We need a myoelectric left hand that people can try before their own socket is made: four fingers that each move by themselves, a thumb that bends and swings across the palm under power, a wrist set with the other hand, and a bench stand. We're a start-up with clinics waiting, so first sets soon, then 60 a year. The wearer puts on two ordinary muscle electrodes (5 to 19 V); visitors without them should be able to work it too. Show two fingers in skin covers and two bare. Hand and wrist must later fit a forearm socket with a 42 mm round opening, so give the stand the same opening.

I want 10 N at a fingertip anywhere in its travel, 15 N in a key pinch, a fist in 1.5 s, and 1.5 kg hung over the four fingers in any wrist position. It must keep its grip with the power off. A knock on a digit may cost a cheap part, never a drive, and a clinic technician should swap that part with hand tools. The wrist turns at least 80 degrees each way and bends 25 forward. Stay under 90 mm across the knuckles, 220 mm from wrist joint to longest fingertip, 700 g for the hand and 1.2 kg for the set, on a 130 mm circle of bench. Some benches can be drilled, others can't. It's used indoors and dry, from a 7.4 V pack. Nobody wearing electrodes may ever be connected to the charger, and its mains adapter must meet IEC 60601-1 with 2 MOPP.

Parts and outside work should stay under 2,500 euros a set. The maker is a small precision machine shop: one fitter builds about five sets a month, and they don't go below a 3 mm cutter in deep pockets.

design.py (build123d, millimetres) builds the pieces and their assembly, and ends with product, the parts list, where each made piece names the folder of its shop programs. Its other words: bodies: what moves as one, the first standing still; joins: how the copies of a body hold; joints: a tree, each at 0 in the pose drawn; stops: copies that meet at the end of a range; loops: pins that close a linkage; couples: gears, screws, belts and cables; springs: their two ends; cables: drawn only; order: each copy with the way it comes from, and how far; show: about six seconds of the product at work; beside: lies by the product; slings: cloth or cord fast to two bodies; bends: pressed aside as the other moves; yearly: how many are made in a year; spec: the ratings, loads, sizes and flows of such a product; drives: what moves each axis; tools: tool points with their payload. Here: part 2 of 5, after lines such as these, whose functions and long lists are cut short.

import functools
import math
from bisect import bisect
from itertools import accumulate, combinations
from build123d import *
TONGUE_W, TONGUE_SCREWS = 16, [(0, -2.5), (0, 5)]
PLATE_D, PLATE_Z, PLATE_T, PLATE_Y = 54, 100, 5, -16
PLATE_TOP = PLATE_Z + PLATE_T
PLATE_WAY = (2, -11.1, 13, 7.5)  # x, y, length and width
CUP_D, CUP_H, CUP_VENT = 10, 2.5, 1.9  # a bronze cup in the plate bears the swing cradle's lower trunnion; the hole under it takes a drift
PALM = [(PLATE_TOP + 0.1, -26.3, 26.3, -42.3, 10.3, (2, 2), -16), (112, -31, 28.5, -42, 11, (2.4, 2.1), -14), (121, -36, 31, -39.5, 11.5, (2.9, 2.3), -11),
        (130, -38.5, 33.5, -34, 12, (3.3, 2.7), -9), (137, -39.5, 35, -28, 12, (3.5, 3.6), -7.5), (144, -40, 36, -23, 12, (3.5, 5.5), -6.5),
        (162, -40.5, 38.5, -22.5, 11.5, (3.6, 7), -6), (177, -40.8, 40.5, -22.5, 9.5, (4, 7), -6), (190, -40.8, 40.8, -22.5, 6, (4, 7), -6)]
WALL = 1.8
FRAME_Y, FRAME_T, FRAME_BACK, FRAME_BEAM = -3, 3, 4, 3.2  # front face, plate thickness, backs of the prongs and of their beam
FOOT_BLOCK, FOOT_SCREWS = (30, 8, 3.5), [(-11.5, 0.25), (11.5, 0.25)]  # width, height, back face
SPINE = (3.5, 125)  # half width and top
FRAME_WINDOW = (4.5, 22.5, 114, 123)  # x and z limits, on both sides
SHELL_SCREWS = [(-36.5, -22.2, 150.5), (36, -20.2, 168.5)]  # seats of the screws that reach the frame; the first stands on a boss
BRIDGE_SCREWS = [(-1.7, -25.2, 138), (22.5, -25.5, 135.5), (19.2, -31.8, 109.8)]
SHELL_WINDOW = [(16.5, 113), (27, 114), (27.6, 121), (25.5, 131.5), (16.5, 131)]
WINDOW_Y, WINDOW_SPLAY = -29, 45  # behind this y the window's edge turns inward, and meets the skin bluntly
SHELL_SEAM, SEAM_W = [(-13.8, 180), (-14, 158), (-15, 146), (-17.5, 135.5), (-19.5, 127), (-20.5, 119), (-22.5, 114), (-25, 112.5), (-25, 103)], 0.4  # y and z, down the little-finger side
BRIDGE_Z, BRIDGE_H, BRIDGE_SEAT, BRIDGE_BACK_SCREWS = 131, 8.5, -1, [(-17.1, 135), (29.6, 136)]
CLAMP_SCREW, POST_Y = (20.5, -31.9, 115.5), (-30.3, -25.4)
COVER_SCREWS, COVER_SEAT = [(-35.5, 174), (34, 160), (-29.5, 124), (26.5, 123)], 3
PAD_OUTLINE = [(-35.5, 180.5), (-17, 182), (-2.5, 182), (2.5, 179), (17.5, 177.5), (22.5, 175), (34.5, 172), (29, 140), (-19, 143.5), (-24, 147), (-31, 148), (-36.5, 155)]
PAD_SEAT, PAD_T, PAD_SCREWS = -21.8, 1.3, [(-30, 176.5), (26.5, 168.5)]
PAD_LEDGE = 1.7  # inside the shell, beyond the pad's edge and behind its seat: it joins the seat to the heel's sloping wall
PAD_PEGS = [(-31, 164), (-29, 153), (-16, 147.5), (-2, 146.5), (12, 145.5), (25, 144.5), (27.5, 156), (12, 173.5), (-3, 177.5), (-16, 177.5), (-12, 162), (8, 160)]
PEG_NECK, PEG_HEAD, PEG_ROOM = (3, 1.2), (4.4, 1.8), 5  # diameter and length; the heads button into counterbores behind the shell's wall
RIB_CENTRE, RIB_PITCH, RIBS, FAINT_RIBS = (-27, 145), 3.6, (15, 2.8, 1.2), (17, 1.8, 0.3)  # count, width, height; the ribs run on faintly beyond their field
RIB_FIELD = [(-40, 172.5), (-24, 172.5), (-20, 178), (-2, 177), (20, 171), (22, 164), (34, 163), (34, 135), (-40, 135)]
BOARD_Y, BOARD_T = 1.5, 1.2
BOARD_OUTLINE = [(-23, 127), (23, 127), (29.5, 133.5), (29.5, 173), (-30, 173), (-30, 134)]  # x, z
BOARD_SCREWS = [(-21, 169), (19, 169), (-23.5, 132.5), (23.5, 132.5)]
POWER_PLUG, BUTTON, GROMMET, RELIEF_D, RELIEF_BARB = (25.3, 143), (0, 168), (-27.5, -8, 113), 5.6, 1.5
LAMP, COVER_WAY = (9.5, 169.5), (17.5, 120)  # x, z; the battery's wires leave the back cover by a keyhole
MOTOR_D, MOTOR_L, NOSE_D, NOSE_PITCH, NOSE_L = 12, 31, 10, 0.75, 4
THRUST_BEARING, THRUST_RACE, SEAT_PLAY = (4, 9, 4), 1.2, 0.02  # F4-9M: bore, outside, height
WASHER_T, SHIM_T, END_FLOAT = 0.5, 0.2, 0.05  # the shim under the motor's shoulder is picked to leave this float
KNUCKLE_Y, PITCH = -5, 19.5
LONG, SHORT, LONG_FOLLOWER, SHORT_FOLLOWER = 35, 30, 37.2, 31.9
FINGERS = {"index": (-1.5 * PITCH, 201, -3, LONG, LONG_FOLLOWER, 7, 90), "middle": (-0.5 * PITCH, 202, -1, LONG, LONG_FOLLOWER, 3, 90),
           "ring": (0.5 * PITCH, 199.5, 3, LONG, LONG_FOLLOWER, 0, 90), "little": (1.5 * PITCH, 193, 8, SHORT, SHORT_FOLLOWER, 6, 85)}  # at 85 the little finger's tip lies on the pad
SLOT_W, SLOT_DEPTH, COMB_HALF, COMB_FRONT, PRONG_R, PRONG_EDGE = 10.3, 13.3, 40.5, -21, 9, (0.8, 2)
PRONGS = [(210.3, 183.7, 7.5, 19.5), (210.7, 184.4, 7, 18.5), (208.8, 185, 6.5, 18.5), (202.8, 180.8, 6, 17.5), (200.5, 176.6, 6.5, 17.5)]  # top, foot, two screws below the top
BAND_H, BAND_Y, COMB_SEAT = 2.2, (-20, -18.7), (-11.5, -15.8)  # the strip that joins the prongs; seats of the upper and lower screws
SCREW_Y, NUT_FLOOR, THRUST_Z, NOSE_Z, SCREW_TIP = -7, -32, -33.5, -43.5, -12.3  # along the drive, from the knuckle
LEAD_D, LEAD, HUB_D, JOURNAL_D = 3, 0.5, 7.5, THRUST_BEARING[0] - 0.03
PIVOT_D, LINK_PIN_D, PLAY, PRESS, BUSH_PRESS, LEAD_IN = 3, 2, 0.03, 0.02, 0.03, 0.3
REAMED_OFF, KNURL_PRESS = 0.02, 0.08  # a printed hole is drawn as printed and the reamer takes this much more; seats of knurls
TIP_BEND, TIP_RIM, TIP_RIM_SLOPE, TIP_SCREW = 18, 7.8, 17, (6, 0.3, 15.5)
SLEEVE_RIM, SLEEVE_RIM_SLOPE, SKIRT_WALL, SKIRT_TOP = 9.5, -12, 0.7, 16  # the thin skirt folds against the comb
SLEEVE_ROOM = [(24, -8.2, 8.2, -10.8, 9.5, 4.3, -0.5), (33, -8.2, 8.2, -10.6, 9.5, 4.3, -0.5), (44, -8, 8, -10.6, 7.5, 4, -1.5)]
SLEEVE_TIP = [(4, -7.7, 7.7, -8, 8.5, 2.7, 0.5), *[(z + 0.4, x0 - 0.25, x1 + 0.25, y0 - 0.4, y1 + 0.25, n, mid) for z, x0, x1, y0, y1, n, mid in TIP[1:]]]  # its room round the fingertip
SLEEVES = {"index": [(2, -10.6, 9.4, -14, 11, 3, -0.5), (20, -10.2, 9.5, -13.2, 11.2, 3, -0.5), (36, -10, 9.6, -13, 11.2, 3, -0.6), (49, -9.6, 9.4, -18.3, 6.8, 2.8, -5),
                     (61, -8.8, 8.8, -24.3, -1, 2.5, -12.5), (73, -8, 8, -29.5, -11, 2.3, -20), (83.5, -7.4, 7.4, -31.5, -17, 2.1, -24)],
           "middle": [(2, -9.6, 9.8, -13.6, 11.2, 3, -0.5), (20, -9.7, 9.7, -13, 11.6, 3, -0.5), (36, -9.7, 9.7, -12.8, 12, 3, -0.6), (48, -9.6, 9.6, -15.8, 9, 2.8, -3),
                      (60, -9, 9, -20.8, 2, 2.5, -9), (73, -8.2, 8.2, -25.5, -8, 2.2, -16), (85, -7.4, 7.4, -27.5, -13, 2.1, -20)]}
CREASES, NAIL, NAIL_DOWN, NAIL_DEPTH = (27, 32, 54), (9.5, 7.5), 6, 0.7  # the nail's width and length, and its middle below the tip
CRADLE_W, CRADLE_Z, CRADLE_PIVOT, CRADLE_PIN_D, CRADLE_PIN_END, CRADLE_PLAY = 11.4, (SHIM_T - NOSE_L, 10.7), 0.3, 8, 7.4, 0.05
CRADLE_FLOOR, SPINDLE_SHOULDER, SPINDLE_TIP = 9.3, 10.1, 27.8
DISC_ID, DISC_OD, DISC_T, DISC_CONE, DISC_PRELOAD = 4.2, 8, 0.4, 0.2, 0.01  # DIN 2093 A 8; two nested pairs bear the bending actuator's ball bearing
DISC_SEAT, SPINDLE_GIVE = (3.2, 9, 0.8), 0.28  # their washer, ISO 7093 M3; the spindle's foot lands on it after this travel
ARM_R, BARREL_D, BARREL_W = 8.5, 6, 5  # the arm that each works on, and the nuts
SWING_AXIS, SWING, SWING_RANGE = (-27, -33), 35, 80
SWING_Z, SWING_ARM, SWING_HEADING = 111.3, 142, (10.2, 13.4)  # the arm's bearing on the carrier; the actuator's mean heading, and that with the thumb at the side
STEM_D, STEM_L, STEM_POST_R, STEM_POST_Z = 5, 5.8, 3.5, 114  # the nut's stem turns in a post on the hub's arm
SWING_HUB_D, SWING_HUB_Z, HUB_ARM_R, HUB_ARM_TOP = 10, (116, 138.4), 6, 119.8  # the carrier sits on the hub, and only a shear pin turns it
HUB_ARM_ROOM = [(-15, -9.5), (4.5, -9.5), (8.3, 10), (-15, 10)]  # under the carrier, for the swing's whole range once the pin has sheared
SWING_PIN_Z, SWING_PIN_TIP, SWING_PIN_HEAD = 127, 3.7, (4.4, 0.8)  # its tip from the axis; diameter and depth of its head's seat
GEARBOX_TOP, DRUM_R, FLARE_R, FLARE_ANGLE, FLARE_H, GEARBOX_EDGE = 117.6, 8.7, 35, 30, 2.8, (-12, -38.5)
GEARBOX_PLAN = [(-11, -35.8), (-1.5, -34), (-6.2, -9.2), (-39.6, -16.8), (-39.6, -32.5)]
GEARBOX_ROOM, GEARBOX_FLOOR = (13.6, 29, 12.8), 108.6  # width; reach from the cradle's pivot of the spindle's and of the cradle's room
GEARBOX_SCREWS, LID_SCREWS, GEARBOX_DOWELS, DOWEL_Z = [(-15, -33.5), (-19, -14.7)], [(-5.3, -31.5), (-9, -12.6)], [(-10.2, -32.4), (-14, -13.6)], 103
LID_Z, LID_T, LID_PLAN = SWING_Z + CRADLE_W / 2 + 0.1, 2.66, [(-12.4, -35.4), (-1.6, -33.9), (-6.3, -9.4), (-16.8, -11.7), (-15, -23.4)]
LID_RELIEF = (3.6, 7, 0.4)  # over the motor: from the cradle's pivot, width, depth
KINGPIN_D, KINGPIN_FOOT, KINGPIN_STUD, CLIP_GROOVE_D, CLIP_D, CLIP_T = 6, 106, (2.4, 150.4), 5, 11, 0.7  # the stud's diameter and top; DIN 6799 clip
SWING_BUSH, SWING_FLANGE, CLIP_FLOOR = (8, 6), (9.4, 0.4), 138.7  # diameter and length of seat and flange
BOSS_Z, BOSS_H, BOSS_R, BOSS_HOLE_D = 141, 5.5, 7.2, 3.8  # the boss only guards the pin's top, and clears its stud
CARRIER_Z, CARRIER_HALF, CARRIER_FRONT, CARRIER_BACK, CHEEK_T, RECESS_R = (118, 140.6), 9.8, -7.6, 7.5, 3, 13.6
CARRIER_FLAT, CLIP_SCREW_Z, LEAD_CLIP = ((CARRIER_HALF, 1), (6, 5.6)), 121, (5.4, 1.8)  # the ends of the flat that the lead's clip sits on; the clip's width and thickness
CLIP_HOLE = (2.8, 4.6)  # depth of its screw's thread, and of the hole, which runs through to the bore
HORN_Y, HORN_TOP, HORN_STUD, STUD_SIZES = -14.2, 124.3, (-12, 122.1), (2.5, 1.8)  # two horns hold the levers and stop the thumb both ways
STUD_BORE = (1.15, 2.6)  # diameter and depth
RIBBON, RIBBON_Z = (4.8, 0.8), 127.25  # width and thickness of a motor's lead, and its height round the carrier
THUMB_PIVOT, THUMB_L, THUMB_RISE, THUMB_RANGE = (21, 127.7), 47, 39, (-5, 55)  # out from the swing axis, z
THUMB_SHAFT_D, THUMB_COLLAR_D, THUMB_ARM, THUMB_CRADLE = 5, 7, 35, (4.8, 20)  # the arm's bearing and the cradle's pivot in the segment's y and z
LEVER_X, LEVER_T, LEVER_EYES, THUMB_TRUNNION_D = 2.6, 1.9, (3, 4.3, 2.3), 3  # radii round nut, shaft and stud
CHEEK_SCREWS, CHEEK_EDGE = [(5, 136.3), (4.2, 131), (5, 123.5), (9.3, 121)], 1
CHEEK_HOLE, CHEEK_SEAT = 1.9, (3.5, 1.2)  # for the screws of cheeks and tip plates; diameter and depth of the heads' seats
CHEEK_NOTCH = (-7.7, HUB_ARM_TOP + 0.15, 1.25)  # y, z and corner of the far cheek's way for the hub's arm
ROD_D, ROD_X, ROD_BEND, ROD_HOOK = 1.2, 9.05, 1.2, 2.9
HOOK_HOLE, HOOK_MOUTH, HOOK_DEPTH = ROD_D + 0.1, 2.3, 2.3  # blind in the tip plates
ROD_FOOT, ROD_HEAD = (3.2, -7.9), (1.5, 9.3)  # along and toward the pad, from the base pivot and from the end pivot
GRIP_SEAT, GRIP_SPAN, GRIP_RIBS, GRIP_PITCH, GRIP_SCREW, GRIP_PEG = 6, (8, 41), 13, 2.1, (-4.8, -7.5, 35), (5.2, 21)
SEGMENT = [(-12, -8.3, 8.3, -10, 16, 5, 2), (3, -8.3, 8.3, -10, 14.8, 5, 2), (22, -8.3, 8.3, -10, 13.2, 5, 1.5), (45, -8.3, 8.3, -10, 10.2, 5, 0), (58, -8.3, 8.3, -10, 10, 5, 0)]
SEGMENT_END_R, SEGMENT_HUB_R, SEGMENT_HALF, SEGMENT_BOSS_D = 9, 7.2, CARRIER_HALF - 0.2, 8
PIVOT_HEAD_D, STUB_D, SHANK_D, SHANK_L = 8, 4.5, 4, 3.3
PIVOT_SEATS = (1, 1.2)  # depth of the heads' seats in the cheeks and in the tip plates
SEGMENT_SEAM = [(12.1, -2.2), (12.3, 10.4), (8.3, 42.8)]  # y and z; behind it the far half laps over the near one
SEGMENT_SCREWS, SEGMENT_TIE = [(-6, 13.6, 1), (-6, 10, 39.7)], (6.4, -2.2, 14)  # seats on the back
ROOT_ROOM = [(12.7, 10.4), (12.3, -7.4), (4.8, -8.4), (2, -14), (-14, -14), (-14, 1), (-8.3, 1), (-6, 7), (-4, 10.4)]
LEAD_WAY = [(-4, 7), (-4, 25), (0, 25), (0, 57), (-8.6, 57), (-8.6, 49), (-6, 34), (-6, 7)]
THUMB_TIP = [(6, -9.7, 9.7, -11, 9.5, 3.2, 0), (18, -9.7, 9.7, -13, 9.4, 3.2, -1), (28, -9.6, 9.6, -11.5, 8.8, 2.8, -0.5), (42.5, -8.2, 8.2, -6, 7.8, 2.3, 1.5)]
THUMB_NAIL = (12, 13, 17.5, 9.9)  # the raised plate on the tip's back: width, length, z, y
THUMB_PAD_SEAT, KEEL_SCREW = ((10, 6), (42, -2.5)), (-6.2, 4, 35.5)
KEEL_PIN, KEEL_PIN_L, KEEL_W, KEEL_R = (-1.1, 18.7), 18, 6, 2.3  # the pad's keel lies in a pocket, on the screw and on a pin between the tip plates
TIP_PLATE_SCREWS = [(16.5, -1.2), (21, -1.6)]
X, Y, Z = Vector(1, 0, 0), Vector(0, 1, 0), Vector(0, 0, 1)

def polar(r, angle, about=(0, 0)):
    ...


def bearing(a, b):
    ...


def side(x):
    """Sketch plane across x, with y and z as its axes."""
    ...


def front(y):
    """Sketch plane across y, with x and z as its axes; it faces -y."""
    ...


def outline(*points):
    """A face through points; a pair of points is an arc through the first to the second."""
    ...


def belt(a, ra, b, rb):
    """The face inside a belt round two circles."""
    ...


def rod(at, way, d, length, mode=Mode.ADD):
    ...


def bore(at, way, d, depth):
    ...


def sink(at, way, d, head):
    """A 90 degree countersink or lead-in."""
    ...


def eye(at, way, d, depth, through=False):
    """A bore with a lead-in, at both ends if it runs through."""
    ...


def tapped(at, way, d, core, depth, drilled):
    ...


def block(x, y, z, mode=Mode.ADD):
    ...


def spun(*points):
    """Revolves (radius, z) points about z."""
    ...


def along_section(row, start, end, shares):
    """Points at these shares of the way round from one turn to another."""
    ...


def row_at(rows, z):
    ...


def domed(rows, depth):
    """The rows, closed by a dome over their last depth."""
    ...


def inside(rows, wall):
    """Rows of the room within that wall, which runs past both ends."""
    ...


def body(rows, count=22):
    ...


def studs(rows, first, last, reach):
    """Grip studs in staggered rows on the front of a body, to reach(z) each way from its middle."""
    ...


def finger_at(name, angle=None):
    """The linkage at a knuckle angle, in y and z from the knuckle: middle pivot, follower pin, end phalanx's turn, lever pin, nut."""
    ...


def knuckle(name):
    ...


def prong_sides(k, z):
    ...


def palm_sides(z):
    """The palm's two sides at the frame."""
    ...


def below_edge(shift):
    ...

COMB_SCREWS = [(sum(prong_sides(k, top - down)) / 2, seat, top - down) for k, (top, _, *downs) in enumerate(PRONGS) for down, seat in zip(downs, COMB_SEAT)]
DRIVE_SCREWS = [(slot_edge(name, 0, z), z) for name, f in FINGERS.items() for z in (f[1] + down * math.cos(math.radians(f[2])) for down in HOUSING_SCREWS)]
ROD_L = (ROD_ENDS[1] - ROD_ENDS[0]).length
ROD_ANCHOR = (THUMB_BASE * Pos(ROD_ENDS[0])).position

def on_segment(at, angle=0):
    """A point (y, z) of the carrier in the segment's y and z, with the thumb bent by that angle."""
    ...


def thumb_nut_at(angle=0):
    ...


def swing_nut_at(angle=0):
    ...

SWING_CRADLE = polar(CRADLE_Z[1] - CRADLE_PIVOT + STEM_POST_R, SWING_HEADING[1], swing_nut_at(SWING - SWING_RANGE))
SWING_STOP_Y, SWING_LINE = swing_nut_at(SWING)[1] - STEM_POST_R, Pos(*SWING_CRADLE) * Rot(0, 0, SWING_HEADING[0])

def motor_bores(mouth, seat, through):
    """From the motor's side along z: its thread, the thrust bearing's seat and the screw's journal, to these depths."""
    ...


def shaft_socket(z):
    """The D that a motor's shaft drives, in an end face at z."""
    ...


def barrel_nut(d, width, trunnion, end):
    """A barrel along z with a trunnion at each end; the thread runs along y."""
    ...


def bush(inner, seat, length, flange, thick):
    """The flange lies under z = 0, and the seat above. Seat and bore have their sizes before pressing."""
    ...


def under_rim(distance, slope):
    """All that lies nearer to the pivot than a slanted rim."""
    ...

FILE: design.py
def sleeve_form(name):
    rows = domed(SLEEVES[name], 7)
    whole = body(rows, 28)
    with BuildPart() as form:
        add(whole)
        for z in CREASES:
            points = along_section(row_at(rows, z), -8, -172, [k / 8 for k in range(9)])[0]
            middle = (points[0] + points[-1]) / 2
            path = Edge.make_spline([p + (p - middle).normalized() * (0.75 if k in (0, 8) else 0.25) for k, p in enumerate(points)])
            add(Solid.sweep(Face(Wire.make_circle(0.5, Plane(path @ 0, z_dir=path % 0))), path), mode=Mode.SUBTRACT)
        with BuildPart(mode=Mode.SUBTRACT):  # the nail
            with BuildSketch(front(10)):
                with Locations((0, rows[-1][0] - NAIL_DOWN)):
                    RectangleRounded(*NAIL, 3.2)
            extrude(amount=7 - rows[-1][6])
            add(Pos(0, -NAIL_DEPTH, 0) * whole, mode=Mode.SUBTRACT)
        add(under_rim(SLEEVE_RIM, SLEEVE_RIM_SLOPE), mode=Mode.SUBTRACT)
    return form.part


def sleeve_room(name):
    """The room for the finger as it stands."""
    turn = finger_at(name)[2] - FINGERS[name][5]
    with BuildPart() as room:
        add(body(inside([row_at(SLEEVES[name], z) for z in (2.5, SKIRT_TOP)], SKIRT_WALL) + SLEEVE_ROOM, 14))
        add(Pos(0, 0, LONG) * Rot(turn + TIP_BEND, 0, 0) * body(domed(SLEEVE_TIP, 7), 16))
    return room.part


def sleeve(name):
    with BuildPart() as skin:
        add(sleeve_form(name))
        add(sleeve_room(name), mode=Mode.SUBTRACT)
    return skin.part


def make_index_sleeve():
    return sleeve("index")


def make_middle_sleeve():
    return sleeve("middle")


# ---------------------------------------------------------------- palm
def prong_profile(k):
    """The centre of a prong's front arc, the angle at which its slope leaves that arc, and the slope's lower end."""
    top, foot = PRONGS[k][:2]
    centre = (KNUCKLE_Y, top - PRONG_R)
    slope = bearing(centre, (COMB_FRONT, foot)) % 360 - math.degrees(math.acos(PRONG_R / math.dist(centre, (COMB_FRONT, foot))))
    return centre, slope, polar(4, slope + 90, (COMB_FRONT, foot))


def prong_edges(k):
    return PRONG_EDGE[k == 0], PRONG_EDGE[k == 4]


@functools.cache
def prong(k):
    """A whole prong, with rounded edges; the comb has its front and the frame its back."""
    (centre, slope, toe), top, back = prong_profile(k), PRONGS[k][0], FRAME_BACK - FRAME_Y
    low = toe[1]
    with BuildPart() as finger:
        with BuildSketch(side(0)):
            add(outline(toe, polar(PRONG_R, slope, centre), (polar(PRONG_R, 120, centre), (KNUCKLE_Y, top)), (FRAME_Y, top),
                        (polar(back, 45, (FRAME_Y, top - back)), (FRAME_BACK, top - back)), (FRAME_BACK, low)))
        extrude(amount=50, both=True)
        with BuildSketch(front(10)):
            (a, b), (c, d) = prong_sides(k, low - 1), prong_sides(k, top + 1)
            add(outline((a, low - 1), (b, low - 1), (d, top + 1), (c, top + 1)))
        extrude(amount=40, mode=Mode.INTERSECT)
        for end, radius in zip((0, -1), prong_edges(k)):
            flank = [f for f in finger.faces().filter_by(GeomType.PLANE) if abs(f.normal_at().X) > 0.9]
            fillet([e for e in ShapeList(flank).sort_by(Axis.X)[end].edges() if e.center().Z > low + 0.1], radius)
    return finger.part


def slots(depth=SLOT_DEPTH):
    with BuildSketch() as gaps:
        for x, z, fan, *_ in FINGERS.values():
            with Locations(Pos(x, z) * Rot(0, 0, -fan) * Pos(0, -depth)):
                RectangleRounded(SLOT_W, 50, 1.6, align=(Align.CENTER, Align.MIN))
    return gaps.sketch


def make_knuckle_comb():
    with BuildPart() as comb:
        add([prong(k) for k in range(5)])
        block((-50, 50), (FRAME_Y, 10), (150, 220), Mode.SUBTRACT)
        with BuildSketch(front(BAND_Y[1])):
            add(below_edge(BAND_H))
            Rectangle(2 * COMB_HALF - 8, 500, mode=Mode.INTERSECT)
        extrude(amount=BAND_Y[1] - BAND_Y[0])
        with BuildSketch(front(0)):
            add(below_edge(0.1))
        extrude(amount=30, mode=Mode.SUBTRACT)
        for seat in COMB_SCREWS:
            bore(seat, -Y, 4.2, 12)
            bore(seat, Y, 2.2, 15)
    return comb.part


def make_frame():
    back = FRAME_Y + FRAME_T
    heights = [PLATE_TOP, 109, 114, 121, 130, 142, 156, 165]
    left, right = zip(*[palm_sides(z) for z in heights])
    with BuildPart() as frame:
        with BuildSketch(front(back)):
            with BuildLine():
                Spline(*zip(left, heights), (-COMB_HALF, 180))
                Polyline((-COMB_HALF, 180), (-COMB_HALF, 192), (COMB_HALF, 192), (COMB_HALF, 174))
                Spline(*zip(right, heights), (COMB_HALF, 174))
                Line((left[0], PLATE_TOP), (right[0], PLATE_TOP))
            make_face()
            add(below_edge(0.1), mode=Mode.INTERSECT)
        extrude(amount=FRAME_T)
        with BuildPart():  # the backs of the prongs, on their beam
            add([prong(k) for k in range(5)])
            block((-50, 50), (-30, FRAME_Y), (150, 220), Mode.SUBTRACT)
            with BuildSketch(front(FRAME_BEAM)):
                add(below_edge(8))
                Rectangle(2 * COMB_HALF - 8, 500, mode=Mode.INTERSECT)
                add(slots(), mode=Mode.SUBTRACT)
            extrude(amount=FRAME_BEAM - FRAME_Y)
            with BuildSketch(front(10)):
                add(below_edge(0.1))
            extrude(amount=30, mode=Mode.SUBTRACT)
        width, height, face = FOOT_BLOCK
        with BuildSketch(front(face)) as foot:  # foot and spine
            add(outline((-width / 2, PLATE_TOP), (width / 2, PLATE_TOP), (width / 2, PLATE_TOP + height), (SPINE[0], PLATE_TOP + height), SPINE,
                        (-SPINE[0], SPINE[1]), (-SPINE[0], PLATE_TOP + height), (-width / 2, PLATE_TOP + height)))
            fillet([v for v in foot.vertices() if v.Y > PLATE_TOP + 1], 2)
        extrude(amount=face - back)
        x0, x1, z0, z1 = FRAME_WINDOW
        with BuildSketch(front(10)):
            with Locations(*[(way * (x0 + x1) / 2, (z0 + z1) / 2) for way in (1, -1)]):
                RectangleRounded(x1 - x0, z1 - z0, 3.5)
            with Locations(POWER_PLUG):  # for the plug's pins
                SlotOverall(12, 7, rotation=90)
        extrude(amount=20, mode=Mode.SUBTRACT)
        for x, z in BOARD_SCREWS:
            rod((x, back, z), Y, 5, BOARD_Y - back)
        for x, z in BOARD_SCREWS + COVER_SCREWS + [(x, z) for x, _, z in COMB_SCREWS + SHELL_SCREWS]:
            bore((x, FRAME_Y, z), Y, 2, 10)
        for x, z in DRIVE_SCREWS:
            bore((x, back, z), -Y, 2.2, FRAME_T)
            sink((x, back, z), -Y, 2.2, 4.6)
        for x, z in BRIDGE_BACK_SCREWS:
            bore((x, back, z), -Y, 1.8, FRAME_T)
            bore((x, BRIDGE_SEAT, z), Y, 3.3, FRAME_T)
        for x, y in FOOT_SCREWS:
            tapped((x, y, PLATE_TOP), Z, 3, 2.5, 6, 7)
    return frame.part


@functools.cache
def palm_body(wall=0):
    return body(inside(PALM, wall) if wall else PALM, 24)


def thumb_recess(grow):
    """The room that the carrier swings through."""
    r, far = RECESS_R + grow, 40
    a, b = polar(r, 0, SWING_AXIS), polar(r, 180 - SWING_RANGE, SWING_AXIS)
    with BuildPart() as room:
        with BuildSketch(Plane.XY.offset(GEARBOX_TOP - 0.1 - grow)):
            add(outline(a, (polar(r, 45, SWING_AXIS), b), polar(far, 270 - SWING_RANGE, b), (-70, -80), polar(far, 270, a)))
        extrude(amount=BOSS_Z - GEARBOX_TOP + 0.1 + 2 * grow)
    return room.part


def pad_outline(grow=0):
    with BuildSketch() as shape:
        add(outline(*PAD_OUTLINE))
        fillet(shape.vertices(), 1.5)
        if grow:
            offset(amount=grow)
    return shape.sketch


THUMB_LEAD_WAY = -28.5  # y of the slit for the thumb's lead, which is open below


def make_palm_shell():
    with BuildPart() as shell:
        add(palm_body())
        with BuildPart(mode=Mode.SUBTRACT):  # the room inside, less what stands in it
            add(palm_body(WALL))
            add(thumb_recess(1.4), mode=Mode.SUBTRACT)
            with BuildSketch(front(PAD_SEAT + PAD_LEDGE)):
                add(pad_outline(PAD_LEDGE))
            extrude(amount=10, mode=Mode.SUBTRACT)
            for x, y, z in SHELL_SCREWS:
                rod((x, FRAME_Y + 1, z), -Y, 4.8, 25, Mode.SUBTRACT)
                block((x, x * 1.3), (-25, FRAME_Y + 1), (z - 1, z + 1), Mode.SUBTRACT)
            for x, y, z in BRIDGE_SCREWS:
                rod((x, y + 1.5, z), -Y, 6.5, 10, Mode.SUBTRACT)
            rod(GROMMET, -X, 8, 10, Mode.SUBTRACT)  # a land for the strain relief's barb
        with BuildSketch(front(PAD_SEAT + 2.2)):
            add(pad_outline(0.5))
        extrude(amount=2.2)
        with BuildSketch(front(PAD_SEAT)):
            add(pad_outline(0.2))
        extrude(amount=10, mode=Mode.SUBTRACT)
        add(thumb_recess(0), mode=Mode.SUBTRACT)
        with BuildPart() as boss:  # over the thumb's swing shaft
            with BuildSketch(Plane.XY.offset(BOSS_Z)):
                add(belt(SWING_AXIS, BOSS_R, (SWING_AXIS[0], PAD_SEAT + 3), BOSS_R + 1.5))
            extrude(amount=BOSS_H)
            fillet(boss.faces().sort_by(Axis.Z)[-1].edges(), 4)
            block((-50, 0), (PAD_SEAT + 1, 0), (130, 160), Mode.SUBTRACT)
            with BuildSketch(front(PAD_SEAT + 2)):
                add(pad_outline(0.2))
            extrude(amount=5, mode=Mode.SUBTRACT)
        bore((*SWING_AXIS, BOSS_Z), Z, BOSS_HOLE_D, 10)
        block((-50, 50), (FRAME_Y, 20), (100, 200), Mode.SUBTRACT)
        with BuildSketch(front(0)):
            add(below_edge(0))
        extrude(amount=60, mode=Mode.INTERSECT)
        with BuildSketch(Plane.XY.offset(PLATE_Z)):  # for the swing gearbox, which comes in from below
            add(outline((GEARBOX_EDGE[0], -50), GEARBOX_EDGE, *GEARBOX_PLAN[:4], (-50, GEARBOX_PLAN[3][1]), (-50, -50)))
            offset(amount=0.3, kind=Kind.INTERSECTION)
        extrude(amount=GEARBOX_TOP + 0.3 - PLATE_Z, mode=Mode.SUBTRACT)
        block((-19, -10), (-35.8, -19), (PLATE_TOP + 10, LID_Z + LID_T + 0.4), Mode.SUBTRACT)  # for its lid
        block((-16, -11), (THUMB_LEAD_WAY - 1.3, THUMB_LEAD_WAY + 2.5), (GEARBOX_TOP, RIBBON_Z + RIBBON[0] / 2 + 0.5), Mode.SUBTRACT)
        with BuildPart(mode=Mode.SUBTRACT):  # the seam
            with BuildSketch(side(15)):
                add(outline(*[(y - SEAM_W / 2, z + SEAM_W / 2) for y, z in SHELL_SEAM], *[(y + SEAM_W / 2, z) for y, z in SHELL_SEAM[::-1]]))
            extrude(amount=30)
            add(palm_body(SEAM_W), mode=Mode.SUBTRACT)
        bore(GROMMET, -X, RELIEF_D, 10)
        bore(GROMMET, X, RELIEF_D + 1.6, RELIEF_BARB)
        with BuildSketch(front(WINDOW_Y)) as window:
            add(outline(*SHELL_WINDOW))
            fillet(window.vertices(), 1)
        extrude(amount=20, mode=Mode.SUBTRACT)
        extrude(window.sketch, amount=3 * WALL, dir=polar(1, 90 + WINDOW_SPLAY), mode=Mode.SUBTRACT)
        rod(SHELL_SCREWS[0], Y, 4.4, 5)
        for seat in SHELL_SCREWS + BRIDGE_SCREWS:
            bore(seat, -Y, 4.6, 12)
            bore(seat, Y, 2.4, 20 if seat in SHELL_SCREWS else 3)
        for x, z in PAD_SCREWS:
            rod((x, PAD_SEAT + 2, z), Y, 6, 1)
            bore((x, PAD_SEAT, z), Y, 3, 4)
        for x, z in PAD_PEGS:
            bore((x, PAD_SEAT, z), Y, *PEG_NECK)
            bore((x, PAD_SEAT + PEG_NECK[1], z), Y, PEG_ROOM, PEG_HEAD[1] + 0.2)
    return shell.part


def pad_ribs(count, width, height):
    with BuildSketch(Plane((RIB_CENTRE[0], PAD_SEAT - PAD_T, RIB_CENTRE[1]), x_dir=X, z_dir=Z)) as crests:
        for k in range(1, count + 1):
            r, half = k * RIB_PITCH, width / 2
            add(outline((r - half, 0.5), (r - half, 0), ((r, -height), (r + half, 0)), (r + half, 0.5)))
    revolve(crests.sketch, Axis((RIB_CENTRE[0], 0, RIB_CENTRE[1]), Y))


def pad_peg():
    (neck, under), (head, height) = PEG_NECK, PEG_HEAD
    with BuildPart() as peg:
        spun((0, 0), (neck / 2, 0), (neck / 2, under), (head / 2, under), (head / 2, under + 0.7), (neck / 2 - 0.3, under + height), (0, under + height))
    return peg.part


def make_palm_pad():
    face, peg = PAD_SEAT - PAD_T, pad_peg()
    with BuildPart() as pad:
        pad_ribs(*RIBS)
        with BuildSketch(front(0)):
            add(outline(*RIB_FIELD))
        extrude(amount=30, mode=Mode.INTERSECT)
        block((-45, 45), (face, PAD_SEAT), (130, 190))
        pad_ribs(*FAINT_RIBS)
        with BuildSketch(front(0)):
            add(pad_outline())
        extrude(amount=30, mode=Mode.INTERSECT)
        for x, _, z in SHELL_SCREWS:
            bore((x, 0, z), -Y, 4.8, 30)
        for x, z in PAD_SCREWS:
            rod((x, face, z), -Y, 5.4, 0.4)
            bore((x, 0, z), -Y, 2.3, 30)
        with Locations(*[Plane((x, PAD_SEAT, z), z_dir=Y) for x, z in PAD_PEGS]):
            add(peg)
    return pad.part


def make_back_cover():
    """, but for its edge."""
    back = FRAME_Y + FRAME_T
    with BuildPart() as cover:
        add(palm_body())
        with BuildPart(mode=Mode.SUBTRACT):
            add(palm_body(WALL))
            with BuildSketch(front(20)):
                add(below_edge(-WALL))
            extrude(amount=30, mode=Mode.INTERSECT)
            for x, z in COVER_SCREWS:
                rod((x, -1, z), Y, 6.4, 20, Mode.SUBTRACT)
        with BuildSketch(front(20)):
            add(below_edge(-0.1))
        extrude(amount=20 - back, mode=Mode.INTERSECT)
        for x, z in COVER_SCREWS:
            bore((x, COVER_SEAT, z), Y, 4.4, 15)
            bore((x, COVER_SEAT, z), -Y, 2.4, 5)
        bore((BUTTON[0], 5, BUTTON[1]), Y, 4.4, 10)
        block((POWER_PLUG[0] - 3.1, POWER_PLUG[0] + 3.1), (2, 20), (POWER_PLUG[1] - 5.6, POWER_PLUG[1] + 5.6), Mode.SUBTRACT)
        bore((LAMP[0], 5, LAMP[1]), Y, 2, 10)
        bore((COVER_WAY[0], 3, COVER_WAY[1]), Y, 5, 12)
        block((COVER_WAY[0] - 1, COVER_WAY[0] + 1), (back, 20), (PLATE_Z, COVER_WAY[1]), Mode.SUBTRACT)
    return cover.part


def make_motor_bridge():
    """Steadies the tails of three finger motors, and takes three of the shell's screws."""
    heel, post = BRIDGE_SCREWS[2][::2], CLAMP_SCREW[::2]
    with BuildPart() as bridge:
        block((-19.2, 32), (-19.8, FRAME_Y), (BRIDGE_Z, BRIDGE_Z + BRIDGE_H))
        block((post[0] - 2.4, post[0] + 2.9), (POST_Y[1] - 2, -19), (GEARBOX_TOP + 0.2, BRIDGE_Z + 1))
        with BuildSketch(front(POST_Y[1])):
            add([belt(heel, 2.3, post, 2.2), belt(post, 2.1, (post[0], GEARBOX_TOP + 3), 2.1)])
        extrude(amount=POST_Y[1] - POST_Y[0])
        for x, y, z in BRIDGE_SCREWS[:2]:
            rod((x, y + 1.5, z), Y, 4.4 if x < 0 else 5.4, -19 - y - 1.5)
        add(palm_body(WALL + 0.3), mode=Mode.INTERSECT)
        for x, y, z in BRIDGE_SCREWS:
            bore((x, y + 1.5, z), -Y, 7, 10)
            bore((x, y, z), Y, 1.7, 10)
        bore(BRIDGE_SCREWS[2], Y, 2.4, 2.4)  # the thread begins where the boss is whole
        for name in ("middle", "ring", "little"):
            with BuildSketch(Plane(knuckle(name) * Pos(0, SCREW_Y, -90))):
                add(belt((0, 0), MOTOR_D / 2 + 0.15, (0, 15), MOTOR_D / 2 + 0.15))
            extrude(amount=50, mode=Mode.SUBTRACT)
        bore(CLAMP_SCREW, Y, 1.25, 8)
        for x, z in BRIDGE_BACK_SCREWS:
            bore((x, FRAME_Y, z), -Y, 1.25, 7)
    return bridge.part


def make_motor_clamp():
    """Lies across the shell's window, and keeps a finger off the swing motor's tail."""
    x, y, z = CLAMP_SCREW
    with BuildPart() as clamp:
        with BuildSketch(front(y + 1.6)):
            add(belt((x, z + 0.2), 1.9, (x - 7.5, z - 0.5), 2.2))
        extrude(amount=1.6)
        bore(CLAMP_SCREW, Y, 1.9, 2)
    return clamp.part


def make_board():
    """Lies as drawn on the frame's back when its z points to +y."""
    with BuildPart() as board:
        with BuildSketch():
            add(outline(*[(-x, z) for x, z in BOARD_OUTLINE]))
            with Locations(*[(-x, z) for x, z in BOARD_SCREWS]):
                Circle(1.1, mode=Mode.SUBTRACT)
        extrude(amount=BOARD_T)
    return board.part


# ---------------------------------------------------------------- thumb
def make_cradle():
    low, high = CRADLE_Z
    with BuildPart() as cradle:
        block((-CRADLE_W / 2, CRADLE_W / 2), (-CRADLE_W / 2, CRADLE_W / 2), CRADLE_Z)
        rod((-CRADLE_PIN_END, 0, CRADLE_PIVOT), X, CRADLE_PIN_D - CRADLE_PLAY, 2 * CRADLE_PIN_END)
        motor_bores((0, 0, low), CRADLE_FLOOR - low, high - low)
    return cradle.part


DISC_TOP = DISC_SEAT[2] + 4 * DISC_T + 2 * (DISC_CONE - DISC_PRELOAD)
THUMB_SPINDLE = DISC_SEAT[2] + SPINDLE_GIVE, DISC_TOP + THRUST_BEARING[2], CRADLE_FLOOR - WASHER_T  # z of the foot and of the collar's faces
SWING_SPINDLE = WASHER_T + END_FLOAT, THRUST_BEARING[2] + END_FLOAT, CRADLE_FLOOR - THRUST_BEARING[2]


def spindle_profile(foot, rear, fore):
    """Diameter, z."""
    return [(JOURNAL_D, foot), (JOURNAL_D, rear), (HUB_D, rear), (HUB_D, fore), (JOURNAL_D, fore), (JOURNAL_D, SPINDLE_SHOULDER), (LEAD_D, SPINDLE_SHOULDER),
            (LEAD_D, SPINDLE_TIP - 0.4), (LEAD_D - 0.8, SPINDLE_TIP)]


def spindle(foot, *collar):
    with BuildPart() as screw:
        spun((0, foot), *[(d / 2, z) for d, z in spindle_profile(foot, *collar)], (0, SPINDLE_TIP))
        shaft_socket(foot)
    return screw.part


def make_thumb_spindle():
    return spindle(*THUMB_SPINDLE)


def make_swing_spindle():
    return spindle(*SWING_SPINDLE)


def make_thumb_nut():
    return barrel_nut(BARREL_D, BARREL_W, THUMB_TRUNNION_D, LEVER_X + LEVER_T)


STEM_TOP = BARREL_W / 2 + STEM_L

SWING_NUT = [(STEM_D - PLAY - 2 * LEAD_IN, STEM_TOP), (STEM_D - PLAY, STEM_TOP - LEAD_IN), (STEM_D - PLAY, BARREL_W / 2), (BARREL_D, BARREL_W / 2), (BARREL_D, -BARREL_W / 2)]  # diameter, z


def make_swing_nut():
    """The thread runs along y."""
    with BuildPart() as nut:
        spun((0, STEM_TOP), *[(d / 2, z) for d, z in SWING_NUT], (0, -BARREL_W / 2))
        bore((0, -BARREL_D, 0), Y, LEAD_D, 2 * BARREL_D)
    return nut.part


HUB_SEAT = SWING_HUB_Z[0] - SWING_FLANGE[1]


def make_swing_gearbox():
    width, far, near = GEARBOX_ROOM
    with BuildPart() as box:
        with BuildSketch(Plane.XY.offset(PLATE_TOP)) as plan:
            add(outline(GEARBOX_EDGE, *GEARBOX_PLAN, polar(DRUM_R, 225, SWING_AXIS), (polar(DRUM_R, 255, SWING_AXIS), polar(DRUM_R, 287, SWING_AXIS))))
            fillet([v for v in plan.vertices() if min(math.dist((v.X, v.Y), GEARBOX_PLAN[k]) for k in (0, 3, 4)) < 0.01], 3.5)
        extrude(amount=GEARBOX_TOP - PLATE_TOP)
        with BuildSketch(Plane.XY.offset(GEARBOX_FLOOR)) as room:
            with Locations(SWING_LINE):
                Rectangle(2 * far, width)
            with Locations((0, SWING_STOP_Y)):
                Rectangle(100, 20, align=(Align.CENTER, Align.MAX), mode=Mode.SUBTRACT)
            with Locations(SWING_AXIS):
                Circle(ARM_R - STEM_POST_R - 0.4, mode=Mode.SUBTRACT)
            fillet(room.vertices().sort_by(Axis.X)[1], 1.7)
            fillet(room.vertices().sort_by(Axis.X)[0], 4)
        extrude(amount=20, mode=Mode.SUBTRACT)
        with BuildSketch(Plane.XY.offset(PLATE_TOP)):
            with Locations(SWING_LINE):
                RectangleRounded(2 * near, width - 0.4, 2.5)
        extrude(amount=20, mode=Mode.SUBTRACT)
        with BuildSketch(Plane.XY.offset(LID_Z)):  # the lid's seat
            with Locations(SWING_LINE):
                Rectangle(13, 40)
        extrude(amount=2, mode=Mode.SUBTRACT)
        with BuildSketch(Plane.XY.offset(HUB_SEAT)):  # room for the hub's arm
            add([belt(SWING_AXIS, HUB_ARM_R + 0.3, swing_nut_at(angle), STEM_POST_R + 0.3) for angle in (SWING, SWING - SWING_RANGE)])
        extrude(amount=5, mode=Mode.SUBTRACT)
        eye((*SWING_AXIS, HUB_SEAT), -Z, KINGPIN_D - PRESS, HUB_SEAT - KINGPIN_FOOT)
        bore((*SWING_AXIS, PLATE_TOP), Z, 2.7, 5)  # for a drift
        with BuildSketch(Plane.XZ.offset(-PLATE_Y)):  # its underside rises where it overhangs the wrist plate
            add(outline((FLARE_R, PLATE_TOP), (FLARE_R + 10, PLATE_TOP), (FLARE_R + 10, PLATE_TOP + 10 * math.tan(math.radians(FLARE_ANGLE)))))
            with Locations((0, PLATE_TOP)):
                Rectangle(100, 2 * FLARE_H, mode=Mode.INTERSECT)
        revolve(axis=Axis((0, PLATE_Y, 0), Z), mode=Mode.SUBTRACT)
        for x, y in GEARBOX_SCREWS:
            tapped((x, y, PLATE_TOP), Z, 2.5, 2.05, 6, 7)
        for places, d in ((LID_SCREWS, 2.7), (GEARBOX_DOWELS, LINK_PIN_D - PRESS)):
            for x, y in places:
                bore((x, y, PLATE_TOP), Z, d, 20)
    return box.part


LID_HOLES = [([SWING_CRADLE], CRADLE_PIN_D), (GEARBOX_DOWELS, LINK_PIN_D + SEAT_PLAY), (LID_SCREWS, 2.5)]


def make_swing_lid():
    """Holds the cradle's upper trunnion over the lower one, on the same two dowels."""
    with BuildPart() as lid:
        with BuildSketch() as plan:
            add(outline(*LID_PLAN))
            fillet(plan.vertices(), 1.5)
            for places, d in LID_HOLES:
                with Locations(*places):
                    Circle(d / 2, mode=Mode.SUBTRACT)
        extrude(amount=LID_T)
        with BuildSketch():
            with Locations(SWING_LINE * Pos(LID_RELIEF[0], 0)):
                RectangleRounded(10, LID_RELIEF[1], 1.7, align=(Align.MIN, Align.CENTER))
        extrude(amount=LID_RELIEF[2], mode=Mode.SUBTRACT)
    return lid.part


def make_swing_bush():
    return bush(KINGPIN_D, *SWING_BUSH, *SWING_FLANGE)


CLIP_Z = SWING_HUB_Z[1] + SWING_FLANGE[1] + END_FLOAT
KINGPIN = [(KINGPIN_STUD[0] - 2 * LEAD_IN, KINGPIN_STUD[1]), (KINGPIN_STUD[0], KINGPIN_STUD[1] - LEAD_IN), (KINGPIN_STUD[0], CARRIER_Z[1]), (KINGPIN_D - 2 * LEAD_IN, CARRIER_Z[1]),
           (KINGPIN_D, CARRIER_Z[1] - LEAD_IN), (KINGPIN_D, CLIP_Z + CLIP_T + 0.05), (CLIP_GROOVE_D, CLIP_Z + CLIP_T + 0.05), (CLIP_GROOVE_D, CLIP_Z), (KINGPIN_D, CLIP_Z),
           (KINGPIN_D, KINGPIN_FOOT + 0.6), (KINGPIN_D - 1.2, KINGPIN_FOOT)]  # diameter, z


def make_swing_shaft():
    """A kingpin that stands fast in the gearbox; both of the hub's bushes run on it."""
    with BuildPart() as shaft:
        spun((0, KINGPIN_STUD[1]), *[(d / 2, z) for d, z in KINGPIN], (0, KINGPIN_FOOT))
    return shaft.part


LEVER_ROOM = LEVER_X + LEVER_T + 0.15
STEM = polar(ARM_R, SWING_ARM)
CLIP_SEAT = Plane((*[(a + b) / 2 for a, b in zip(*CARRIER_FLAT)], CLIP_SCREW_Z), x_dir=Z, z_dir=Vector(*polar(1, bearing(*CARRIER_FLAT) - 90)))


def make_swing_hub():
    """Turns on the kingpin, with the arm that the swing's nut works on."""
    low, high = SWING_HUB_Z
    with BuildPart() as hub:
        with BuildSketch(Plane.XY.offset(low)):
            add(belt((0, 0), HUB_ARM_R, STEM, STEM_POST_R))
        extrude(amount=HUB_ARM_TOP - low)
        rod((0, 0, low), Z, SWING_HUB_D - END_FLOAT, high - low)
        chamfer(hub.edges().sort_by(Axis.Z)[-1], LEAD_IN)
        rod((*STEM, STEM_POST_Z), Z, 2 * STEM_POST_R, low - STEM_POST_Z)
        eye((*STEM, STEM_POST_Z), Z, STEM_D, HUB_ARM_TOP - STEM_POST_Z)
        eye((0, 0, low), Z, SWING_BUSH[0], high - low)
        bore((0, 0, SWING_PIN_Z), -X, LINK_PIN_D, SWING_HUB_D)
    return hub.part


SWING_PIN = [(LINK_PIN_D - PLAY - 0.4, SWING_PIN_TIP), (LINK_PIN_D - PLAY, SWING_PIN_TIP + 0.2), *[(d, CARRIER_HALF - SWING_PIN_HEAD[1]) for d in (LINK_PIN_D - PLAY, SWING_PIN_HEAD[0] - 0.2)],
             (SWING_PIN_HEAD[0] - 0.2, CARRIER_HALF - END_FLOAT)]  # diameter, z


def shear_pin(profile, hollow=None):
    """Of brass. hollow: diameter and depth of a bore from its tip to past the place where it shears."""
    with BuildPart() as pin:
        spun((0, profile[0][1]), *[(across / 2, z) for across, z in profile], (0, profile[-1][1]))
        if hollow:
            bore((0, 0, profile[0][1]), Z, *hollow)
    return pin.part


def make_swing_pin():
    """Ties the carrier to the hub; shut in by the far cheek."""
    return shear_pin(SWING_PIN)


def make_thumb_carrier():
    (low, high), (a, b) = CARRIER_Z, CARRIER_FLAT
    with BuildPart() as carrier:
        with BuildSketch(Plane.XY.offset(low)) as column:
            add(outline((-CARRIER_HALF, CARRIER_FRONT), (CARRIER_HALF, CARRIER_FRONT), a, b, ((0, CARRIER_BACK), (-a[0], a[1]))))
            fillet(column.vertices().group_by(Axis.Y)[0], 1.5)
        extrude(amount=high - low)
        with BuildSketch(Plane.XY.offset(low)):  # the horns
            add(outline((-CARRIER_HALF, HORN_Y), (CARRIER_HALF, HORN_Y), a, (-a[0], a[1])))
            with Locations((0, CARRIER_FRONT)):
                RectangleRounded(2 * LEVER_ROOM, 20, 1.7, align=(Align.CENTER, Align.MAX), mode=Mode.SUBTRACT)
        extrude(amount=HORN_TOP - low)
        with BuildSketch(Plane.XY.offset(low)):
            add(outline(*HUB_ARM_ROOM))
        extrude(amount=HUB_ARM_TOP - low, mode=Mode.SUBTRACT)
        with BuildSketch(Plane.XY.offset(CLIP_FLOOR)):  # the clip slides in from the back
            add(belt((0, 0), CLIP_D / 2 + 0.2, (0, 10), CLIP_D / 2 + 0.2))
        extrude(amount=5, mode=Mode.SUBTRACT)
        eye((0, 0, HUB_ARM_TOP), Z, SWING_HUB_D, CLIP_FLOOR - HUB_ARM_TOP)
        for d, depth in ((LINK_PIN_D, CARRIER_HALF), SWING_PIN_HEAD):
            bore((-CARRIER_HALF, 0, SWING_PIN_Z), X, d, depth)
        bore((CARRIER_HALF, *HORN_STUD), -X, STUD_SIZES[0], 2 * CARRIER_HALF)
        for u, z in CHEEK_SCREWS:
            for way in (1, -1):
                tapped((way * CARRIER_HALF, -u, z), X * -way, 1.6, 1.25, 5 + (-u < CARRIER_FRONT), 5.7)
        tapped(CLIP_SEAT.origin, -CLIP_SEAT.z_dir, 1.6, 1.25, *CLIP_HOLE)
        with Locations((CARRIER_HALF, 0, RIBBON_Z)):  # the motor's lead lies under the near cheek
            Box(2 * (RIBBON[1] + 0.2), 20, RIBBON[0] + 0.3, mode=Mode.SUBTRACT)
    return carrier.part


def make_lead_clip():
    """Holds the thumb's lead on the carrier's flat, where its slack loop begins; x points up."""
    (width, thick), edge = LEAD_CLIP, RIBBON_Z + RIBBON[0] / 2 - CLIP_SCREW_Z
    with BuildPart() as clip:
        with BuildSketch():
            RectangleRounded(width, width, 0.6)
        extrude(amount=thick)
        block((0, edge), (-width / 2, 0.5), (RIBBON[1], thick))
        bore((0, 0, 0), Z, 1.9, thick)
    return clip.part


LEVER_HOLES = [(thumb_nut_at(), THUMB_TRUNNION_D), ((0, 0), THUMB_SHAFT_D), (on_segment(HORN_STUD), STUD_SIZES[1])]


def make_thumb_lever():
    """Stands still on shaft and stud, and holds the nut that the thumb pushes against."""
    nut, hub, tail = [(at, r) for (at, _), r in zip(LEVER_HOLES, LEVER_EYES)]
    with BuildPart() as lever:
        with BuildSketch():
            add([belt(*hub, *nut), belt(*hub, *tail)])
            for at, d in LEVER_HOLES:
                with Locations(at):
                    Circle(d / 2, mode=Mode.SUBTRACT)
        extrude(amount=LEVER_T)
    return lever.part


LEVER_STUD = [(STUD_SIZES[1] - PLAY - 0.4, LEVER_X), (STUD_SIZES[1] - PLAY, LEVER_X + 0.2), *[(d - PLAY, LEVER_X + LEVER_T + END_FLOAT) for d in STUD_SIZES[::-1]],
              (STUD_SIZES[0] - PLAY, CARRIER_HALF - END_FLOAT)]  # diameter, z


def make_lever_stud():
    """Ties a lever to its horn; shut in by the cheek."""
    return shear_pin(LEVER_STUD, STUD_BORE)


def cheek(way):
    u, z = THUMB_PIVOT
    low, high = CARRIER_Z
    inner, outer = way * CARRIER_HALF, way * (CARRIER_HALF + CHEEK_T)
    with BuildPart() as plate:
        with BuildSketch(side(inner)) as shape:
            add(outline((-1, low), (-1, high), (-15, high), ((-25, 138.3), (-30.3, 132.3)), ((-30.9, 123.8), (-u - 1, low - 0.6)), (-12, low)))
            if way < 0:
                with Locations(CHEEK_NOTCH[:2]):
                    RectangleRounded(10, 10, CHEEK_NOTCH[2], align=(Align.MIN, Align.MAX), mode=Mode.SUBTRACT)
            fillet(shape.vertices().group_by(Axis.X)[-1], 1.5)
        extrude(amount=way * CHEEK_T)
        fillet(plate.faces().sort_by(Axis.X)[-(way > 0)].edges(), CHEEK_EDGE)
        eye((inner, -u, z), X * way, THUMB_SHAFT_D, CHEEK_T)
        bore((outer, -u, z), X * -way, PIVOT_HEAD_D + 0.4, PIVOT_SEATS[0])
        for out, up in CHEEK_SCREWS:
            bore((outer, -out, up), X * -way, *CHEEK_SEAT)
            bore((outer, -out, up), X * -way, CHEEK_HOLE, CHEEK_T)
        bore((inner, ROD_ANCHOR.Y, ROD_ANCHOR.Z), X * way, HOOK_HOLE, CHEEK_T)
        sink((inner, ROD_ANCHOR.Y, ROD_ANCHOR.Z), X * way, HOOK_HOLE, HOOK_MOUTH)
    return plate.part


def make_near_cheek():
    return cheek(1)


def make_far_cheek():
    return cheek(-1)


THUMB_SHAFT_HALF = CARRIER_HALF + CHEEK_T - PIVOT_SEATS[0]


def make_thumb_shaft():
    """Its collar spaces the two levers."""
    half = THUMB_SHAFT_HALF - END_FLOAT
    with BuildPart() as shaft:
        Cylinder((THUMB_SHAFT_D - PLAY) / 2, 2 * half)
        chamfer(shaft.edges().filter_by(GeomType.CIRCLE), 0.2)
        Cylinder(THUMB_COLLAR_D / 2, 2 * LEVER_X)
        for way in (1, -1):
            tapped((0, 0, way * half), Z * -way, 2, 1.6, 6, 7)
            sink((0, 0, way * half), Z * -way, 2, 2.6)
    return shaft.part


STUB_L = THUMB_SHAFT_HALF - SEGMENT_HALF
PIVOT_HEAD = [(PIVOT_HEAD_D, 0), (PIVOT_HEAD_D, 0.9), (PIVOT_HEAD_D - 0.6, 1.2)]  # diameter, z
PIVOT_STUB = [(SHANK_D - 0.5, -SHANK_L), (SHANK_D, LEAD_IN - SHANK_L), (SHANK_D, 0), (STUB_D - 0.05, 0), (STUB_D - 0.05, STUB_L - 0.2), (STUB_D - 0.45, STUB_L)]


def make_pivot_head():
    with BuildPart() as head:
        spun((1.1, 0), *[(d / 2, z) for d, z in PIVOT_HEAD], (2.25, 1.2), (1.1, 0.05))
    return head.part


def make_pivot_stub():
    """Its knurled shank goes into the segment's wall, and it is tapped for the pivot head's screw."""
    with BuildPart() as stub:
        spun((1, -SHANK_L), *[(d / 2, z) for d, z in PIVOT_STUB], (1, STUB_L))
    return stub.part


CRADLE_ROOM, CRADLE_SEAT = CRADLE_W / 2 + 0.15, CRADLE_PIN_END + 0.1


def lead_way():
    extrude(side(0) * outline(*LEAD_WAY), amount=RIBBON[0] / 2 + 0.3, both=True, mode=Mode.SUBTRACT)


@functools.cache
def segment_shell():
    """Both halves of the thumb's first segment, round its actuator. The two steps at its root land on the carrier's horns."""
    end, (opened, shut), (u, z) = (0, THUMB_L), THUMB_RANGE, THUMB_PIVOT
    on_top = -u + math.sqrt(SEGMENT_HUB_R ** 2 - (z - HORN_TOP) ** 2), HORN_TOP
    on_face = HORN_Y, z - math.sqrt(SEGMENT_HUB_R ** 2 - (u + HORN_Y) ** 2)
    leans = [bearing(thumb_nut_at(a), THUMB_CRADLE) - 90 for a in range(opened, shut + 1)]
    axis, sway = Pos(0, *THUMB_CRADLE) * Rot((min(leans) + max(leans)) / 2, 0, 0), math.radians(max(leans) - min(leans))
    with BuildPart() as segment:
        add(body(SEGMENT, 10))
        with BuildSketch(side(0)):
            add(outline(on_segment((CARRIER_FRONT, HORN_TOP), shut), on_segment(on_top, shut), (polar(SEGMENT_HUB_R, 230), on_segment(on_face, opened)), on_segment((HORN_Y, CARRIER_Z[0]), opened),
                        (12.5, -9), ((15.3, -6.3), (17, -2)), (17, THUMB_L - 4), (10.8, THUMB_L - 1), polar(SEGMENT_END_R, 25, end),
                        (polar(SEGMENT_END_R, 90, end), polar(SEGMENT_END_R, 165, end)), (-12, THUMB_L - 8)))
        extrude(amount=10, both=True, mode=Mode.INTERSECT)
        block((-10, 10), (-15, -GRIP_SEAT), GRIP_SPAN, Mode.SUBTRACT)
        for along in (0, THUMB_L):
            rod((-SEGMENT_HALF, 0, along), X, SEGMENT_BOSS_D, 2 * SEGMENT_HALF)
        for seat in SEGMENT_SCREWS:  # a full seat for each screw's head
            rod(seat, -Y, 4.2, 4.5)
        with BuildSketch(side(0)):
            add(outline(*ROOT_ROOM))
        extrude(amount=LEVER_ROOM, both=True, mode=Mode.SUBTRACT)
        with Locations(axis * Pos(0, 0, CRADLE_PIVOT - sum(CRADLE_Z) / 2)):
            Box(2 * CRADLE_ROOM, CRADLE_W + 1.3, CRADLE_Z[1] - CRADLE_Z[0] + 1.2, mode=Mode.SUBTRACT)
        for along in (4, 38):  # the motor's room widens with its sway
            with BuildSketch(Plane(axis).offset(along)):
                SlotCenterToCenter(along * sway, MOTOR_D + 0.5, rotation=90)
        loft(mode=Mode.SUBTRACT)
        lead_way()
        bore((-10, 0, 0), X, THUMB_SHAFT_D, 20)
        bore((-10, 0, THUMB_L), X, SHANK_D - KNURL_PRESS, 20)
        bore((-CRADLE_SEAT, *THUMB_CRADLE), X, CRADLE_PIN_D - REAMED_OFF, 2 * CRADLE_SEAT)
        bore(GRIP_SCREW, Y, 1.25, 8)
        bore((GRIP_PEG[0], -GRIP_SEAT, GRIP_PEG[1]), Y, 3, 2.5)
    return segment.part


def far_half():
    with BuildPart() as half:
        block((0, 15), (-20, 20), (-20, 60))
        with BuildSketch(side(0)):
            add(outline(*SEGMENT_SEAM, (20, SEGMENT_SEAM[-1][1]), (20, SEGMENT_SEAM[0][1])))
        extrude(amount=-15)
    return half.part


def make_thumb_segment():
    with BuildPart() as segment:
        add(segment_shell())
        add(far_half(), mode=Mode.SUBTRACT)
        block((-3.5, 0), (THUMB_CRADLE[0], 20), [z for _, z in SEGMENT_SEAM[1:]], Mode.SUBTRACT)  # leaves no thin edge under the lap
        for seat in SEGMENT_SCREWS:
            bore(seat, -Y, 1.25, 5.1)
        bore(SEGMENT_TIE, -X, 1.25, 13.6)
    return segment.part


def make_segment_cover():
    with BuildPart() as cover:
        add(segment_shell())
        add(far_half(), mode=Mode.INTERSECT)
        for seat, way in (*[(seat, Y) for seat in SEGMENT_SCREWS], (SEGMENT_TIE, X)):
            bore(seat, way, 3.3, 4)
            bore(seat, -way, 1.8, 7)
    return cover.part


def make_thumb_grip():
    """The ribbed cover over the segment's lead."""
    arch = lambda grow: outline((-7.4 - grow, -GRIP_SEAT), ((-6.6 - grow, -8 - grow), (-4.5, -9.2 - grow)), ((0, -9.7 - grow), (4.5, -9.2 - grow)), ((6.6 + grow, -8 - grow), (7.4 + grow, -GRIP_SEAT)))
    with BuildPart() as grip:
        with BuildSketch(Plane.XY.offset(GRIP_SPAN[0] + 0.15)):
            add(arch(0))
        extrude(amount=GRIP_SPAN[1] - GRIP_SPAN[0] - 0.3)
        for k in range(GRIP_RIBS):
            with BuildSketch(Plane.XY.offset(GRIP_SPAN[0] + 1.5 + GRIP_PITCH * k)):
                add(arch(0.5))
            extrude(amount=GRIP_PITCH / 2)
        lead_way()
        rod((GRIP_PEG[0], -GRIP_SEAT, GRIP_PEG[1]), Y, 2.8, 2)
        bore(GRIP_SCREW, -Y, 3.3, 4)
        bore(GRIP_SCREW, Y, 1.9, 2)
    return grip.part


def thumb_pad_seat():
    """The plane on which the pad lies; it faces the pad."""
    (z0, y0), (z1, y1) = THUMB_PAD_SEAT
    return Plane((0, -y0, z0), x_dir=X, z_dir=Vector(0, z0 - z1, y0 - y1))


def keel(grow):
    """The pad's keel, which runs on up into the pad."""
    out = tuple(thumb_pad_seat().z_dir)[1:]
    rear, fore, r = KEEL_PIN, KEEL_SCREW[1:], KEEL_R + grow
    tops = [(y + 4 * out[0], z + 4 * out[1]) for y, z in (fore, rear)]
    way = bearing((0, 0), out) - 90
    with BuildPart() as blade:
        with BuildSketch(side(0)):
            add(belt(rear, r, fore, r))
            add(outline(polar(-r, way, rear), polar(r, way, fore), polar(r, way, tops[0]), polar(-r, way, tops[1])))
        extrude(amount=KEEL_W / 2 + grow, both=True)
    return blade.part


def make_thumb_tip():
    seat = thumb_pad_seat()
    with BuildPart() as tip:
        add(body(domed(THUMB_TIP, 9), 18))
        block((-CARRIER_HALF, CARRIER_HALF), (-4, 5.5), (10, 24))  # lands for the plates
        split(bisect_by=seat, keep=Keep.BOTTOM)
        bore((-12, 0, 0), X, 2 * SEGMENT_END_R + 2.4, 24)
        block((-12, 12), (-20, 20), (0, 8), Mode.SUBTRACT)
        with BuildSketch(front(THUMB_NAIL[3])):
            with Locations((0, THUMB_NAIL[2])):
                RectangleRounded(*THUMB_NAIL[:2], 1.5)
        extrude(amount=3)
        add(keel(0.05), mode=Mode.SUBTRACT)
        bore((-12, *KEEL_PIN), X, LINK_PIN_D + 0.2, 24)
        bore(KEEL_SCREW, -X, 3.3, 5)
        bore(KEEL_SCREW, X, 1.8, -KEEL_SCREW[0])
        bore(KEEL_SCREW, X, 1.25, 20)
        for z, up in TIP_PLATE_SCREWS:
            for way in (1, -1):
                bore((way * CARRIER_HALF, -up, z), X * -way, 1.25, 5.5)
    return tip.part


def make_thumb_pad():
    rows, seat = domed(THUMB_TIP, 9), thumb_pad_seat()
    with BuildPart() as pad:
        add(body(rows, 18))
        add(studs(rows, 12.5, 41, lambda z: min(6 + 0.3 * z, 13.2, 46 - z, 2 * (42.3 - z))))
        split(bisect_by=seat, keep=Keep.TOP)
        block((-12, 12), (-20, 20), (0, THUMB_PAD_SEAT[0][0] + 0.5), Mode.SUBTRACT)
        add(keel(0))
        bore((-KEEL_W, *KEEL_PIN), X, LINK_PIN_D, 2 * KEEL_W)
        bore(KEEL_SCREW, X, 1.6, 2 * KEEL_W)
    return pad.part


def tip_plate(way):
    inner, outer = way * CARRIER_HALF, way * (CARRIER_HALF + CHEEK_T)
    hook = (way * CARRIER_HALF, -ROD_HEAD[1], ROD_HEAD[0])
    with BuildPart() as plate:
        with BuildSketch(side(inner)):
            add(outline((7.9, 0), (7.8, 11), (6.3, 22), ((1.5, 26.5), (-3, 23.5)), (-4.8, 16), (-10.8, 4.5), ((-11.7, 0.5), (-9.3, -3.2)), (-5, -6.2), ((3.5, -7.1), (7.9, 0))))
        extrude(amount=way * CHEEK_T)
        fillet(plate.faces().sort_by(Axis.X)[-(way > 0)].edges(), CHEEK_EDGE)
        bore((outer, 0, 0), X * -way, PIVOT_HEAD_D + 0.4, PIVOT_SEATS[1])
        eye((inner, 0, 0), X * way, STUB_D, CHEEK_T)
        for z, up in TIP_PLATE_SCREWS:
            bore((outer, -up, z), X * -way, *CHEEK_SEAT)
            bore((outer, -up, z), X * -way, CHEEK_HOLE, CHEEK_T)
        bore(hook, X * way, HOOK_HOLE, HOOK_DEPTH)
        sink(hook, X * way, HOOK_HOLE, HOOK_MOUTH)
    return plate.part


def make_near_tip_plate():
    return tip_plate(-1)


def make_far_tip_plate():
    return tip_plate(1)


def make_thumb_rod():
    """Along z, with both hooks toward +x."""
    with BuildPart() as wire:
        with BuildLine(Plane.XZ) as path:
            FilletPolyline((ROD_HOOK, 0), (0, 0), (0, ROD_L), (ROD_HOOK, ROD_L), radius=ROD_BEND)
        with BuildSketch(side(ROD_HOOK)):
            Circle(ROD_D / 2)
        sweep(path=path.wire())
    return wire.part


# ---------------------------------------------------------------- wrist and stand
PLATE_HOLES = [(FOOT_SCREWS, PLATE_Z, Z, 3.2, 6.8), (GEARBOX_SCREWS + LID_SCREWS, PLATE_Z, Z, 2.7, 5.7), (TONGUE_SCREWS, PLATE_TOP, -Z, 3.2, 6.8)]  # places, face, way, hole, countersink
PLATE_SEAT = PLATE_TOP - SWING_Z + CRADLE_PIN_END + END_FLOAT  # depth of the seat for the cradle's lower trunnion


def make_wrist_plate():
    with BuildPart() as plate:
        rod((0, PLATE_Y, PLATE_Z), Z, PLATE_D, PLATE_T)
        chamfer(plate.edges().filter_by(GeomType.CIRCLE), 0.5)
        with BuildSketch(Plane.XY.offset(PLATE_Z)):
            with Locations(PLATE_WAY[:2]):
                SlotOverall(*PLATE_WAY[2:])
        extrude(amount=PLATE_T, mode=Mode.SUBTRACT)
        bore((*SWING_CRADLE, PLATE_TOP), -Z, CUP_D, CUP_H)
        bore((*SWING_CRADLE, PLATE_TOP), -Z, CUP_VENT, PLATE_T)
        for x, y in GEARBOX_DOWELS:
            eye((x, y, PLATE_TOP), -Z, LINK_PIN_D + SEAT_PLAY, PLATE_T)
        for places, z, way, d, head in PLATE_HOLES:
            for x, y in places:
                bore((x, y, z), way, d, PLATE_T)
                sink((x, y, z), way, d, head)
    return plate.part
